Hand-over note, visit to a contract genetics laboratory

They need white 0.2 mL strips of eight tubes with caps, for real-time PCR (qPCR). They run part plates all day and want to load samples eight at a time. Volume is 5 million capped strips a year.

**What it must fit**
- Cycler block and racks: conical wells, 17° included, 6.0 mm across at the top, 11 mm deep, at 9 mm pitch both ways. Twelve strips stand side by side with at least 0.5 mm between them.
- Room along the row: 84 mm overall.
- Heated lid: flat, 105 °C. It closes on tops 21 to 22 mm above the tube tips and presses each tube with 3 to 5 N.
- Optics: read from above through the closed tube, with a 3 mm beam on each tube's axis. Signals are weak, and light must not stray into neighbouring wells.
- Filling: eight-channel pipette, 9 mm pitch.

**What it must do**
- Hold 0.2 mL in each tube when closed.
- Follow the block quickly, because they run fast cycles.
- Stay closed at 95 °C, and lose no more than 4% of a 25 microlitre sample in a 40-cycle run.
- Close by thumb with no more than 35 N a tube, and open by hand with no more than 20 N.
- Survive a short spin at 2,000 g in a rotor with the same wells.
- Store at -20 °C. Some users autoclave the tubes open, once, at 121 °C. Outsides get wiped with ethanol or bleach.
- Let a gloved user tell tube 1 from tube 8.
- Arrive free of DNA and nucleases. Single use, sold non-sterile.

**Our side**
We are a laboratory-plastics firm with a clean room, injection, blow and thermoforming machines, and our own toolroom. Regular suppliers cover film, foil, rubber parts, extrusion, die cutting, printing and assembly.

The designer's answer:

**What lifts the cap**

The brief gives the lid's push but not the pressure under the cap, so I start there. With 0.2 mL in the tube I expect about 140 microlitres of air once the closure is home and the liquid has warmed. Pushing a plug in squeezes that air from about 187 microlitres. From 20 to 95 °C it then reaches 1.01 × 187/140 × 368/293 = 1.7 bar absolute. Water vapour adds 0.85 bar, which leaves about 1.5 bar over the room. I design for 1.6 bar.

A lid sealing on the face of a 6.3 mm mouth would be lifted by 31 mm² × 0.16 MPa = 5.0 N. The heated lid may press with only 3 N, so a face seal would open. The seal has to sit in the bore and hold itself there. At a 5.58 mm bore the lift is 24.5 mm² × 0.16 MPa = 3.9 N.

**White below, clear above**

The tubes must be opaque and the closure must pass light. A cap hinged to each tube would need two colours in one moulding. It would also lie open beside its tube: a 7.2 mm cap starting at the 3.5 mm rim radius reaches 10.7 mm from the axis, and the next row's axis is at 9 mm. It would cover a neighbour's mouth during filling. Eight loose caps avoid that, but leave the user eight small things to pick up and keep clean. I choose two mouldings: a white strip of tubes and a separate clear strip of eight caps.

Both are medical polypropylene (PP), the tubes filled with titanium dioxide and the caps in a clarified grade. Polystyrene is clearer but softens near 100 °C, below the lid's temperature. PP takes 121 °C and tolerates the wipes. It also stretches enough to snap together and to strip off a mould core. With both strips in PP, they grow together when heated.

**Cone and body**

The outside of the cone copies the well: 17°, 6.0 mm across at 11 mm above the tip. Its wall is 0.25 mm. A full cone holds about 0.12 g of water behind 125 mm² of wall. With PP at 0.2 W/mK the wall passes 0.1 W/K, so the wall's lag is 0.51 J/K ÷ 0.1 W/K = 5 s. A 0.5 mm wall would roughly double that. Above the block, speed matters less than stiffness and vapour loss, so the body wall grows from about 0.32 to 0.37 mm.

An 8.0 mm shoulder sits above the body, its top 4.2 mm below the mouth. It is about 1.25 mm thick and takes the gates: melt spreads round the core there before it enters the thin wall. Above it a 6.4 mm collar surrounds the seal, and a 7.0 mm rim stiffens the mouth. A collar as wide as the rim would be simpler to mould, but its wall at the seal would be 0.71 mm instead of 0.41 mm and would stretch far less under the thumb.

Seven webs, 1.4 mm wide and 0.9 mm high, join the collars just above the shoulders. Their tops lie 3.3 mm below the mouth, and the sealing groove ends at 2.5 mm, so they do not stiffen the groove directly. A raised bar on both sides of the first collar marks tube 1.

**The snap and the seal**

A plain tapered plug would rely on friction alone against 3.9 N, and hot PP relaxes. I use a beaded plug instead. The mouth flares from 6.3 mm, then ramps gently down to a 5.45 mm ridge. Under the ridge lies a 5.58 mm groove. The plug's bead is 5.70 mm. It passes the ridge with 0.25 mm of interference on the diameter and stays 0.12 mm tight in the groove. That remaining squeeze is the seal.

With ±0.04 mm on both groove and bead, the squeeze runs from 0.04 to 0.20 mm, so it never reaches zero as moulded. The plug is hollow, about 0.40 mm thick at the bead, so plug and collar share the strain. Bead and ridge have 40° catch faces, which hold the cap yet let it peel. The plug is only 2.1 mm long with a 5.3 mm nose, so it can swing into the mouth as each cap goes down in turn. The flange landing on the rim is the stop, and it carries the lid's load into the tube.

**Window, links and tabs**

Each flange is 7.2 mm across and 1.3 mm thick, with a window 0.65 mm thick in its middle. A thinner window would risk filling after the thicker flange had closed round it, trapping air. The flat left inside the blends is about 3.4 mm across, which clears the 3 mm beam. The window lies 0.2 mm below the flange's top, away from lid and gloves. At 1.6 bar, as a clamped disc, it sees 0.75 × 0.16 × (1.8/0.65)² = 0.9 MPa.

A solid bridge between flanges would resist peeling, so each link is two bowed arms 0.9 mm wide. They bend as one cap lifts before the next, and they absorb small pitch errors. At each end a tab reaches 2.8 mm past the flange, with a 0.5 mm rib underneath for a gloved finger.

The tab sets the flange's thickness. If it were 0.9 mm thick like the links, and 5.6 mm wide, a 15 N pull near its end, 2.9 mm from the blend at the plug's root, would put 43.5 N·mm on a 0.76 mm³ section, or 57 MPa by simple bending. PP yields at about 30 MPa. Even fully plastic, that section would carry only 1.5 × 0.76 × 30 = 34 N·mm, so the tab would fold at about 12 N. It can't grow downwards, because its root lies on the rim, and if it alone grew upwards the flat lid would rest on the tabs. So a 0.4 mm land raises all eight flanges and both tabs to 1.3 mm, and the tab is 6.4 mm wide. The links stay 0.9 mm thick, to bend as easily. The brief's full 20 N puts 58 N·mm on the tab. Its plastic modulus is 2.6 mm³, which carries 2.6 × 30 = 78 N·mm, so it folds only at about 27 N. The window thickens with the flange, to fill in step with it, at the cost of a little light.

**Two moulds**

At 5 million a year, with walls this thin and seals this tight, both strips are injection moulded in the clean room without release agent.

For the tubes, one cavity half forms cones and shoulders, with a vent pin at each tip. The collar is recessed between shoulder and rim, so two side slides form it, along with rims and webs. The core is eight pins in a stripper plate. The ridge is an undercut of 0.13 mm, or 2.4%. It strips once cavity and slides have gone and the collar can swell. The body's bore has about 0.65° of draft.

The cap mould parts under the flanges. Eight polished pins form the plug bores and window undersides, and they withdraw first. The emptied plugs can then flex inward by 4.9% as their beads strip.

There are no bought parts: no gasket, insert or glue.

**From bag to block**

The strips are moulded, degated and bagged unjoined. The user racks and fills the tubes, lays the caps on either way round, and presses them down one after another until each flange meets its rim.

**Check against the brief**

- Volume: met. About 0.3 mL fits below the plug.
- Wells and pitch: met as drawn, 17°, 6.0 mm and 9 mm; the fit of the moulded row in a hot block is to be tested.
- Filling: met, eight mouths at the pipette's 9 mm pitch, each 5.45 mm clear at the ridge.
- Gap between strips: met, 1.0 mm at the shoulders.
- Length: met, 75.8 mm over the tabs.
- Lid height: met, 21.8 mm.
- Lid load: not shown yet. 5 N on about 3.6 mm² of flat rim is 1.4 MPa, which has to be set against the creep strength of both PP grades at 105 °C.
- Beam: met, 3.4 mm of flat window. Stray light and signal are to be tested.
- Speed: to be tested. The 5 s counts the wall only.
- Staying closed at 95 °C: to be tested. I estimate the hot catch at 9 N, 6 N at the loose limit and 4 N if the squeeze relaxes fully. That last case barely equals the 3.9 N lift, so the design leans on the lid, whose 3 N makes it 7 N. How far the squeeze relaxes over a hot run must be worked out before release.
- Sample loss: to be tested.
- Closing: missed at the tight limit, by estimate. I expect 22 to 28 N a cap. At the tight limit the bead passes the ridge with 0.33 mm of interference instead of 0.25 mm, which makes it 29 to 37 N, against 35 N allowed. The bead must come down to 5.68 mm, and the bands on bead, ridge and groove to ±0.03 mm. That keeps the least squeeze at 0.04 mm and brings the hardest push to about 32 N, to be tested on tight pairs.
- Opening: to be tested. I estimate 15 N to peel a cap and, in the same ratio, 20 N at the tight limit, with nothing to spare. The smaller bead and closer bands would make that about 17 N; the tab folds only at about 27 N. Before the cap strip is released, a cap at the tight limit is peeled by its tab.
- Spin: 3.0 g of filled strip at 2,000 g puts 59 N on eight cones, about 7 N each, or little more than 1 MPa in the body wall, against PP's yield of about 30 MPa. Met by calculation where the wells lie along the pull; an angled rotor is to be tested.
- Storage, autoclave and wipes: PP suits the wipes; brittleness at -20 °C and distortion after the open autoclave run are to be tested.
- Tube 1: to be tested with gloves. The bars stand only 0.2 mm proud, and the rim hides them from above, so they must be read from the side. If gloved users miss them, the bars must stand further out; the shoulder leaves room for 0.8 mm.
- Cleanliness: to be tested by lot.
- 5 million a year: both strips suit moulding, but one of each is due every 6.3 s round the clock, so cavities and cycle times are still to be worked out.

A tab pulled with the full 20 N may keep a slight set: 58 N·mm on its 1.7 mm³ elastic section is 34 MPa, just past PP's yield. The links also take a slight set at the 20° that frees a cap, and a strip pulled further stays curled. The seal is sized for this pair only; caps of another pattern may not fit.

design.py (build123d, millimetres) builds the pieces and their assembly, and ends with product, the parts list, where each made piece names the folder of its shop programs. Its other words: bodies: what moves as one, the first standing still; joints: a tree, each at 0 in the pose drawn; holds_by: the pair that keeps a setting, or hand, or load; loose: taken away before the rest moves; flexible: thin and springy; stops: copies that meet at the end of a range; order: each copy with the way it comes from, and how far; show: about six seconds of the product at work; stands: false if it is held, hung or bolted down; bends: pressed aside as the other moves; limbs: a latch, tab or flap that bends as part of its piece; yearly: how many are made in a year; spec: the ratings, loads, sizes and flows of such a product; tolerances: datums, sizes and fits that matter, by piece.

FILE: design.py
"""White 0.2 mL qPCR strip of eight tubes, closed by a clear strip of flat optical caps."""
from math import cos, isclose, radians, sin, tan

from build123d import *


TUBES, PITCH = 8, 9.0  # "pitch 9": 96-well blocks, racks and multichannel pipettes
END_X = (TUBES - 1) * PITCH / 2
EDGE_R, CORNER_R = 0.1, 0.3
DRAFT = 2  # on rims and on the cap strip's outer edge
CATCH_ANGLE = 40  # from the axis, under the ridge and on the bead's back: holds, and still peels

# Tube strip: heights from the tips, depths from the mouths
HEIGHT = 20.5
CONE_D, CONE_H, CONE_ANGLE = 6.0, 11.0, 17  # "tube 0.2": seats in a cycler's 0.2 mL well
BODY_D, CONE_BLEND, SHOULDER_BLEND = 6.2, 10, 0.5
SHOULDER_D, SHOULDER_Z, SHOULDER_H = 8.0, 16.3, 1.2
SHOULDER_LAND = 0.1  # blunts the shoulder's feather edge
COLLAR_D = 6.4
MARK_Z, MARK_L, MARK_W, MARK_H, MARK_SLOPE = 18.2, 1.6, 0.6, 0.2, 15
RIM_D, RIM_H = 7.0, 1.0
LEDGE_DRAFT = 0.05  # slope of the shoulder's top and the rim's underside, for the slides
WEB_H = 0.9
WEB_W = 1.4
WALL = 0.25  # thin cone, for fast heating
MOUTH_D, FLARE_D, FLARE_DEPTH = 6.3, 5.65, 0.35  # lead-in for plug and pipette tip, then a gentle ramp to the ridge
RIDGE_D, RIDGE_DEPTH, RIDGE_LAND = 5.45, 1.5, 0.1  # the catch: the bead snaps under it and overhangs it by 0.125 a side
SEAT_D, SEAT_DEPTH, SEAT_DRAFT = 5.58, 2.5, 0.6  # sealing groove under the ridge
BORE_D, BORE_DEPTH, BORE_FOOT_D = 5.5, 3.4, 5.35  # from the seat to the inner cone

# Cap strip: heights and depths from the flanges' underside
FLANGE_T, LINK_T = 1.3, 0.9  # lands thicken flanges and tabs, so that a tab peels its cap without folding; links stay slim
LAND_INSET, LAND_SLOPE = 0.2, 20
FLANGE_D, LINK_D, LINK_Y = 7.2, 4.4, 1.4  # the outline from above
ARM_W = 0.9  # each link is two slim bowed arms, which bend in peeling and take up pitch error
TAB_L, TAB_R = 6.4, 1.0
TAB_W = 6.4
RIB_X, RIB_L, RIB_W, RIB_H, RIB_R, RIB_SLOPE = 5.0, 3.4, 1.0, 0.5, 0.2, 20
PLUG_D, PLUG_L, NOSE_D = 5.42, 2.1, 5.3  # short, with a chamfered nose that swings into the mouth
PLUG_BORE, PLUG_MOUTH = 4.85, 4.9  # hollow, so that it gives
BEAD_D, BEAD_DEPTH, BEAD_LAND = 5.7, 1.75, 0.2  # the seal, 0.12 tight in the seat; about 5% over the neck, to strip from the mould
WINDOW_D, WINDOW_T = 3.6, 0.65  # thick enough to fill before the flange closes round it
DISH_D, WINDOW_SINK = 5.0, 0.2  # sunk against scuffing
CEILING = FLANGE_T - WINDOW_SINK - WINDOW_T


def make_tube():
    half = radians(CONE_ANGLE / 2)
    tip_r = (CONE_D / 2 - CONE_H * tan(half)) * cos(half) / (1 - sin(half))
    inner_cone_h = CONE_H - ((CONE_D - BORE_FOOT_D) / 2 - WALL / cos(half)) / tan(half)
    seat_top = RIDGE_DEPTH + (SEAT_D - RIDGE_D) / 2 / tan(radians(CATCH_ANGLE))
    seat_foot_r = SEAT_D / 2 - (SEAT_DEPTH - seat_top) * tan(radians(SEAT_DRAFT))
    body_top, bore_top = (BODY_D / 2, SHOULDER_Z - SHOULDER_H), (BORE_D / 2, HEIGHT - BORE_DEPTH)
    with BuildPart() as tube:
        with BuildSketch(Plane.XZ) as section:
            with BuildLine():
                tip = CenterArc((0, tip_r), tip_r, -90, 90 - CONE_ANGLE / 2)
                floor = CenterArc((0, tip_r), tip_r - WALL, -90, 90 - CONE_ANGLE / 2)
                Line(tip @ 0, floor @ 0)
                FilletPolyline(tip @ 1, (CONE_D / 2, CONE_H), body_top, radius=CONE_BLEND)
                FilletPolyline(floor @ 1, (BORE_FOOT_D / 2, inner_cone_h), bore_top, radius=CONE_BLEND)
                Polyline(
                    body_top, (SHOULDER_D / 2, SHOULDER_Z - SHOULDER_LAND), (SHOULDER_D / 2, SHOULDER_Z),  # shoulder
                    (COLLAR_D / 2, SHOULDER_Z + LEDGE_DRAFT), (COLLAR_D / 2, HEIGHT - RIM_H - LEDGE_DRAFT),  # collar
                    (RIM_D / 2, HEIGHT - RIM_H), (RIM_D / 2 - RIM_H * tan(radians(DRAFT)), HEIGHT),  # rim
                    (MOUTH_D / 2, HEIGHT))
                FilletPolyline(
                    (MOUTH_D / 2, HEIGHT), (FLARE_D / 2, HEIGHT - FLARE_DEPTH),  # flare
                    (RIDGE_D / 2, HEIGHT - RIDGE_DEPTH + RIDGE_LAND), (RIDGE_D / 2, HEIGHT - RIDGE_DEPTH),  # ridge
                    (SEAT_D / 2, HEIGHT - seat_top), (seat_foot_r, HEIGHT - SEAT_DEPTH), radius=EDGE_R)  # seat
                Line((seat_foot_r, HEIGHT - SEAT_DEPTH), bore_top)
            make_face()
            fillet(section.vertices().group_by(Axis.Y)[-1], EDGE_R)
            fillet(section.vertices().filter_by(lambda v: isclose(v.X, COLLAR_D / 2)), EDGE_R)
            fillet(section.vertices().filter_by(lambda v: isclose(v.X, BODY_D / 2)), SHOULDER_BLEND)
        revolve(axis=Axis.Z)
    return tube.part


def make_tube_strip():
    with BuildPart() as strip:
        with GridLocations(PITCH, 0, TUBES, 1):
            add(make_tube())
        with BuildSketch(Plane.XY.offset(SHOULDER_Z)):  # webs, from wall to wall
            with GridLocations(PITCH, 0, TUBES - 1, 1):
                Rectangle(PITCH - (COLLAR_D + SEAT_D) / 2, WEB_W)
        extrude(amount=WEB_H)
        for side in (-1, 1):  # bars that mark tube 1
            with BuildSketch(Plane((-END_X, side * (COLLAR_D / 2 - EDGE_R), MARK_Z), x_dir=(0, 0, 1), z_dir=(0, side, 0))):
                SlotOverall(MARK_L, MARK_W)
            extrude(amount=EDGE_R + MARK_H, taper=MARK_SLOPE)
    return strip.part


def make_plug():
    bead_top, bead_foot = -BEAD_DEPTH + BEAD_LAND / 2, -BEAD_DEPTH - BEAD_LAND / 2
    neck_foot = bead_top + (BEAD_D - PLUG_D) / 2 / tan(radians(CATCH_ANGLE))
    root, lip = (PLUG_D / 2, 0), (PLUG_MOUTH / 2, -PLUG_L)
    with BuildPart() as plug:
        with BuildSketch(Plane.XZ):
            with BuildLine():
                FilletPolyline(root, (PLUG_D / 2, neck_foot), (BEAD_D / 2, bead_top), (BEAD_D / 2, bead_foot),
                               (NOSE_D / 2, -PLUG_L), lip, radius=EDGE_R)
                Polyline(lip, (PLUG_BORE / 2, 0), root)
            make_face()
        revolve(axis=Axis.Z)
    return plug.part


def make_cap_strip():
    with BuildPart() as strip:
        with BuildSketch() as plan:
            with GridLocations(PITCH, 0, TUBES - 1, 1):  # links
                SlotCenterToCenter(2 * LINK_Y, LINK_D, rotation=90)
                SlotCenterToCenter(2 * LINK_Y, LINK_D - 2 * ARM_W, rotation=90, mode=Mode.SUBTRACT)
            with GridLocations(PITCH, 0, TUBES, 1):  # flanges
                Circle(FLANGE_D / 2)
            with GridLocations(2 * END_X + TAB_L, 0, 2, 1):  # end tabs
                RectangleRounded(TAB_L, TAB_W, TAB_R)
            fillet([v for v in plan.vertices() if abs(v.X) < END_X + FLANGE_D / 2 and abs(v.Y) > CORNER_R], CORNER_R)
        extrude(amount=LINK_T)
        draft(strip.faces().filter_by(lambda face: abs(face.normal_at().Z) < 0.5), Plane.XY, DRAFT)
        fillet(strip.edges().group_by(Axis.Z)[-1], EDGE_R)
        land_h, land_r = FLANGE_T - LINK_T, FLANGE_D / 2 - LAND_INSET
        with GridLocations(PITCH, 0, TUBES, 1):  # lands on the flanges, level with those on the tabs
            with Locations((0, 0, LINK_T + land_h / 2)):
                Cone(land_r, land_r - land_h * tan(radians(LAND_SLOPE)), land_h)
        with BuildSketch(Plane.XY.offset(LINK_T)):  # lands on the tabs
            with GridLocations(2 * END_X + TAB_L, 0, 2, 1):
                RectangleRounded(TAB_L - 2 * LAND_INSET, TAB_W - 2 * LAND_INSET, TAB_R - LAND_INSET)
        extrude(amount=land_h, taper=LAND_SLOPE)
        with BuildSketch():  # grip ribs under the tabs
            with GridLocations(2 * (END_X + RIB_X), 0, 2, 1):
                SlotOverall(RIB_L, RIB_W, rotation=90)
        extrude(amount=-RIB_H, taper=RIB_SLOPE)
        rib_edges = strip.edges(Select.LAST).group_by(Axis.Z)
        fillet(rib_edges[0] + rib_edges[-1], RIB_R)
        with GridLocations(PITCH, 0, TUBES, 1):  # plugs, and windows thinned from both sides
            add(make_plug())
            with Locations((0, 0, CEILING / 2)):
                Cone(PLUG_BORE / 2, WINDOW_D / 2, CEILING, mode=Mode.SUBTRACT)
            with Locations((0, 0, FLANGE_T - WINDOW_SINK / 2)):
                Cone(WINDOW_D / 2, DISH_D / 2, WINDOW_SINK, mode=Mode.SUBTRACT)
        circles = strip.edges().filter_by(GeomType.CIRCLE).filter_by_position(Axis.Z, -EDGE_R, FLANGE_T + EDGE_R)
        fillet([e for e in circles if any(isclose(2 * e.radius, d) for d in (PLUG_D, PLUG_BORE, WINDOW_D, DISH_D))], CORNER_R)
    return strip.part


if __name__ == "__main__":
    tube_strip, cap_strip = make_tube_strip(), make_cap_strip()
    assembly = Compound(children=[
        Location((0, 0, 0)) * tube_strip,  # Tube strip-1
        Location((0, 0, HEIGHT)) * cap_strip,  # Cap strip-1
    ])

TOP = HEIGHT + FLANGE_T
LIFT, LAID_ON = 12, 1.55  # the cap strip held clear, and lying with its beads in the flares
PEEL, PEEL_X = 20, END_X - PITCH / 2  # the end cap swings free about the middle of its link; a hand bends it further, and leaves a set
PUSH_IN, PULL_OUT = 28, 48  # newtons that take one bead squarely over its ridge; a tilted cap needs less
LEFT_TAB, RIGHT_TAB = ([side * (END_X + TAB_L - TAB_R / 2), 0, HEIGHT + FLANGE_T / 2] for side in (-1, 1))
END_COLLAR = [END_X, 0, HEIGHT - 2 * RIM_H]
TUBE_X = [k * PITCH - END_X for k in range(TUBES)]
SEAL_BAND = [-0.04, 0.04]  # leaves the seal 0.04 to 0.2 tight; ridge and seat come off one pin, and vary together
ON_PITCH, WINDOW_BAND = 0.25, 0.04
SEAL_RA, WINDOW_RA = 0.2, 0.05
RIM_X = END_X + (RIM_D + MOUTH_D) / 4
TUBE, CAP = "Tube strip-1", "Cap strip-1"

product = {
    "name": "0.2 mL white qPCR 8-tube strip with optical cap strip",
    "yearly": 5000000,
    "pieces": {
        "Tube strip": {"folder": "tube_strip", "material": "PP medical", "finish": "white plastic"},  # filled with titanium dioxide
        "Cap strip": {"folder": "cap_strip", "material": "PP medical", "finish": "clear", "flexible": True},  # a clarified grade
    },
    "bodies": {"tubes": [TUBE], "caps": [CAP]},
    "joints": [{"name": "caps", "type": "slide", "on": "tubes", "moves": "caps", "at": [END_X, 0, HEIGHT], "axis": [0, 0, 1],
                "range": [0, LIFT], "loose": True, "holds_by": [CAP, TUBE]}],
    "limbs": [{"name": "peel", "of": CAP, "box": [[PEEL_X, -FLANGE_D, -2 * PLUG_L], [END_X + PITCH, FLANGE_D, 2 * FLANGE_T]],
               "at": [PEEL_X, 0, HEIGHT + LINK_T / 2], "axis": [0, -1, 0], "range": [0, PEEL]}],
    "stops": [{"joint": "caps", "at": 0, "between": [CAP, TUBE]}],
    "bends": [[CAP, TUBE]],
    "order": [{"put": [TUBE]}, {"put": [CAP], "from": [0, 0, 1], "travel": LIFT}],
    "show": [{"move": {"peel": PEEL}, "seconds": 1}, {"move": {"caps": LIFT, "peel": 0}, "seconds": 2},
             {"move": {"caps": LAID_ON}, "seconds": 2}, {"move": {"caps": 0}, "seconds": 1}],
    "stands": False,
    "tolerances": {  # seal, catch, pitch and polished windows
        "Tube strip": {
            "datums": [[RIM_X, 0, HEIGHT], *[[x + SEAT_D / 2, 0, HEIGHT - BEAD_DEPTH] for x in (-END_X, END_X)]],
            "features": [
                *[{"at": [x, 0, HEIGHT - BEAD_DEPTH], "d": SEAT_D, "size": SEAL_BAND, "position": ON_PITCH, "ra": SEAL_RA} for x in TUBE_X],
                *[{"at": [x, 0, HEIGHT - RIDGE_DEPTH + RIDGE_LAND / 2], "d": RIDGE_D, "size": SEAL_BAND} for x in TUBE_X]]},
        "Cap strip": {
            "datums": [[RIM_X, 0, 0], *[[x + BEAD_D / 2, 0, -BEAD_DEPTH] for x in (-END_X, END_X)]],
            "features": [
                *[{"at": [x, 0, -BEAD_DEPTH], "d": BEAD_D, "size": SEAL_BAND, "position": ON_PITCH, "ra": SEAL_RA} for x in TUBE_X],
                *[{"at": [x, 0, z], "place": WINDOW_BAND, "ra": WINDOW_RA} for x in TUBE_X for z in (CEILING, CEILING + WINDOW_T)]]},
    },
    "spec": {
        "size": [2 * (END_X + TAB_L), SHOULDER_D, TOP], "grams": 1.4,
        "mates": [[TUBE, "tube 0.2"], [TUBE, "pitch 9"]],
        # Autoclaved open only; capped, it runs to 105 C under the cycler's lid
        "wetted": [TUBE, CAP], "meets": ["water", "ethanol", "bleach", "autoclave"], "range_c": [-20, 121], "rcf": 2000,
        "loads": [{"on": CAP, "newtons": 40, "way": [0, 0, -1]}, {"in": TUBE, "bar": 1.6}],
        "acts": [
            {"act": "set the strip in a rack or block", "mate": "tube 0.2 hole", "from": CONE_H, "to": 0, "grip": TUBE,
             "at": END_COLLAR, "by": ["cones seating in their wells"],
             "curve": [[CONE_H, 0], [0.2, 0], [0, 1]], "source": "estimated"},
            {"act": "lay the caps on", "joint": "caps", "from": LIFT, "to": LAID_ON, "grip": CAP, "at": LEFT_TAB, "hold": TUBE,
             "by": [], "curve": [[LIFT, 0], [LAID_ON, 0]], "source": "worked"},
            {"act": "strip cap close", "joint": "peel", "from": PEEL, "to": 0, "grip": CAP, "at": [END_X, 0, TOP], "hold": TUBE,
             "by": [["peel", TUBE], "peel"], "curve": [[PEEL, -2], [18, -2], [13, 15], [6, 22], [3, 15], [1, -7], [0, 11]], "source": "worked"},
            {"act": "seat all eight at once with a flat tool", "joint": "caps", "from": LAID_ON, "to": 0, "grip": CAP,
             "at": [PITCH / 2, 0, TOP], "hold": TUBE, "by": [[CAP, TUBE]],
             "curve": [[LAID_ON, 0], [0.45, TUBES * PUSH_IN], [0.25, 140], [0.15, -110], [0, 85]], "source": "worked"},
            {"act": "tube from hole", "mate": "tube 0.2 hole", "from": 0, "to": CONE_H, "grip": TUBE,
             "at": END_COLLAR, "by": ["adhesion of the warm cones"],
             "curve": [[0, 3], [0.3, 0.02], [CONE_H, 0.02]], "source": "estimated"},
            {"act": "strip cap open", "joint": "peel", "from": 0, "to": PEEL, "grip": CAP, "at": RIGHT_TAB, "hold": TUBE,
             "by": [["peel", TUBE], "peel"], "curve": [[0, 4], [2, 15], [4, 10], [8, 7], [14, 3], [PEEL, 1]], "source": "worked"},
            {"act": "free all eight at once with a comb tool", "joint": "caps", "from": 0, "to": LAID_ON, "grip": CAP,
             "at": [0, LINK_Y + (LINK_D - ARM_W) / 2, HEIGHT], "hold": TUBE, "by": [[CAP, TUBE]],
             "curve": [[0, 70], [0.18, TUBES * PULL_OUT], [0.3, 170], [0.5, 85], [LAID_ON, 0]], "source": "worked"},
            {"act": "lift the freed caps away", "joint": "caps", "from": LAID_ON, "to": LIFT, "grip": CAP, "at": LEFT_TAB, "hold": TUBE,
             "by": [], "curve": [[LAID_ON, 0.0045], [LIFT, 0.0045]], "source": "worked"},
        ],
    },
}
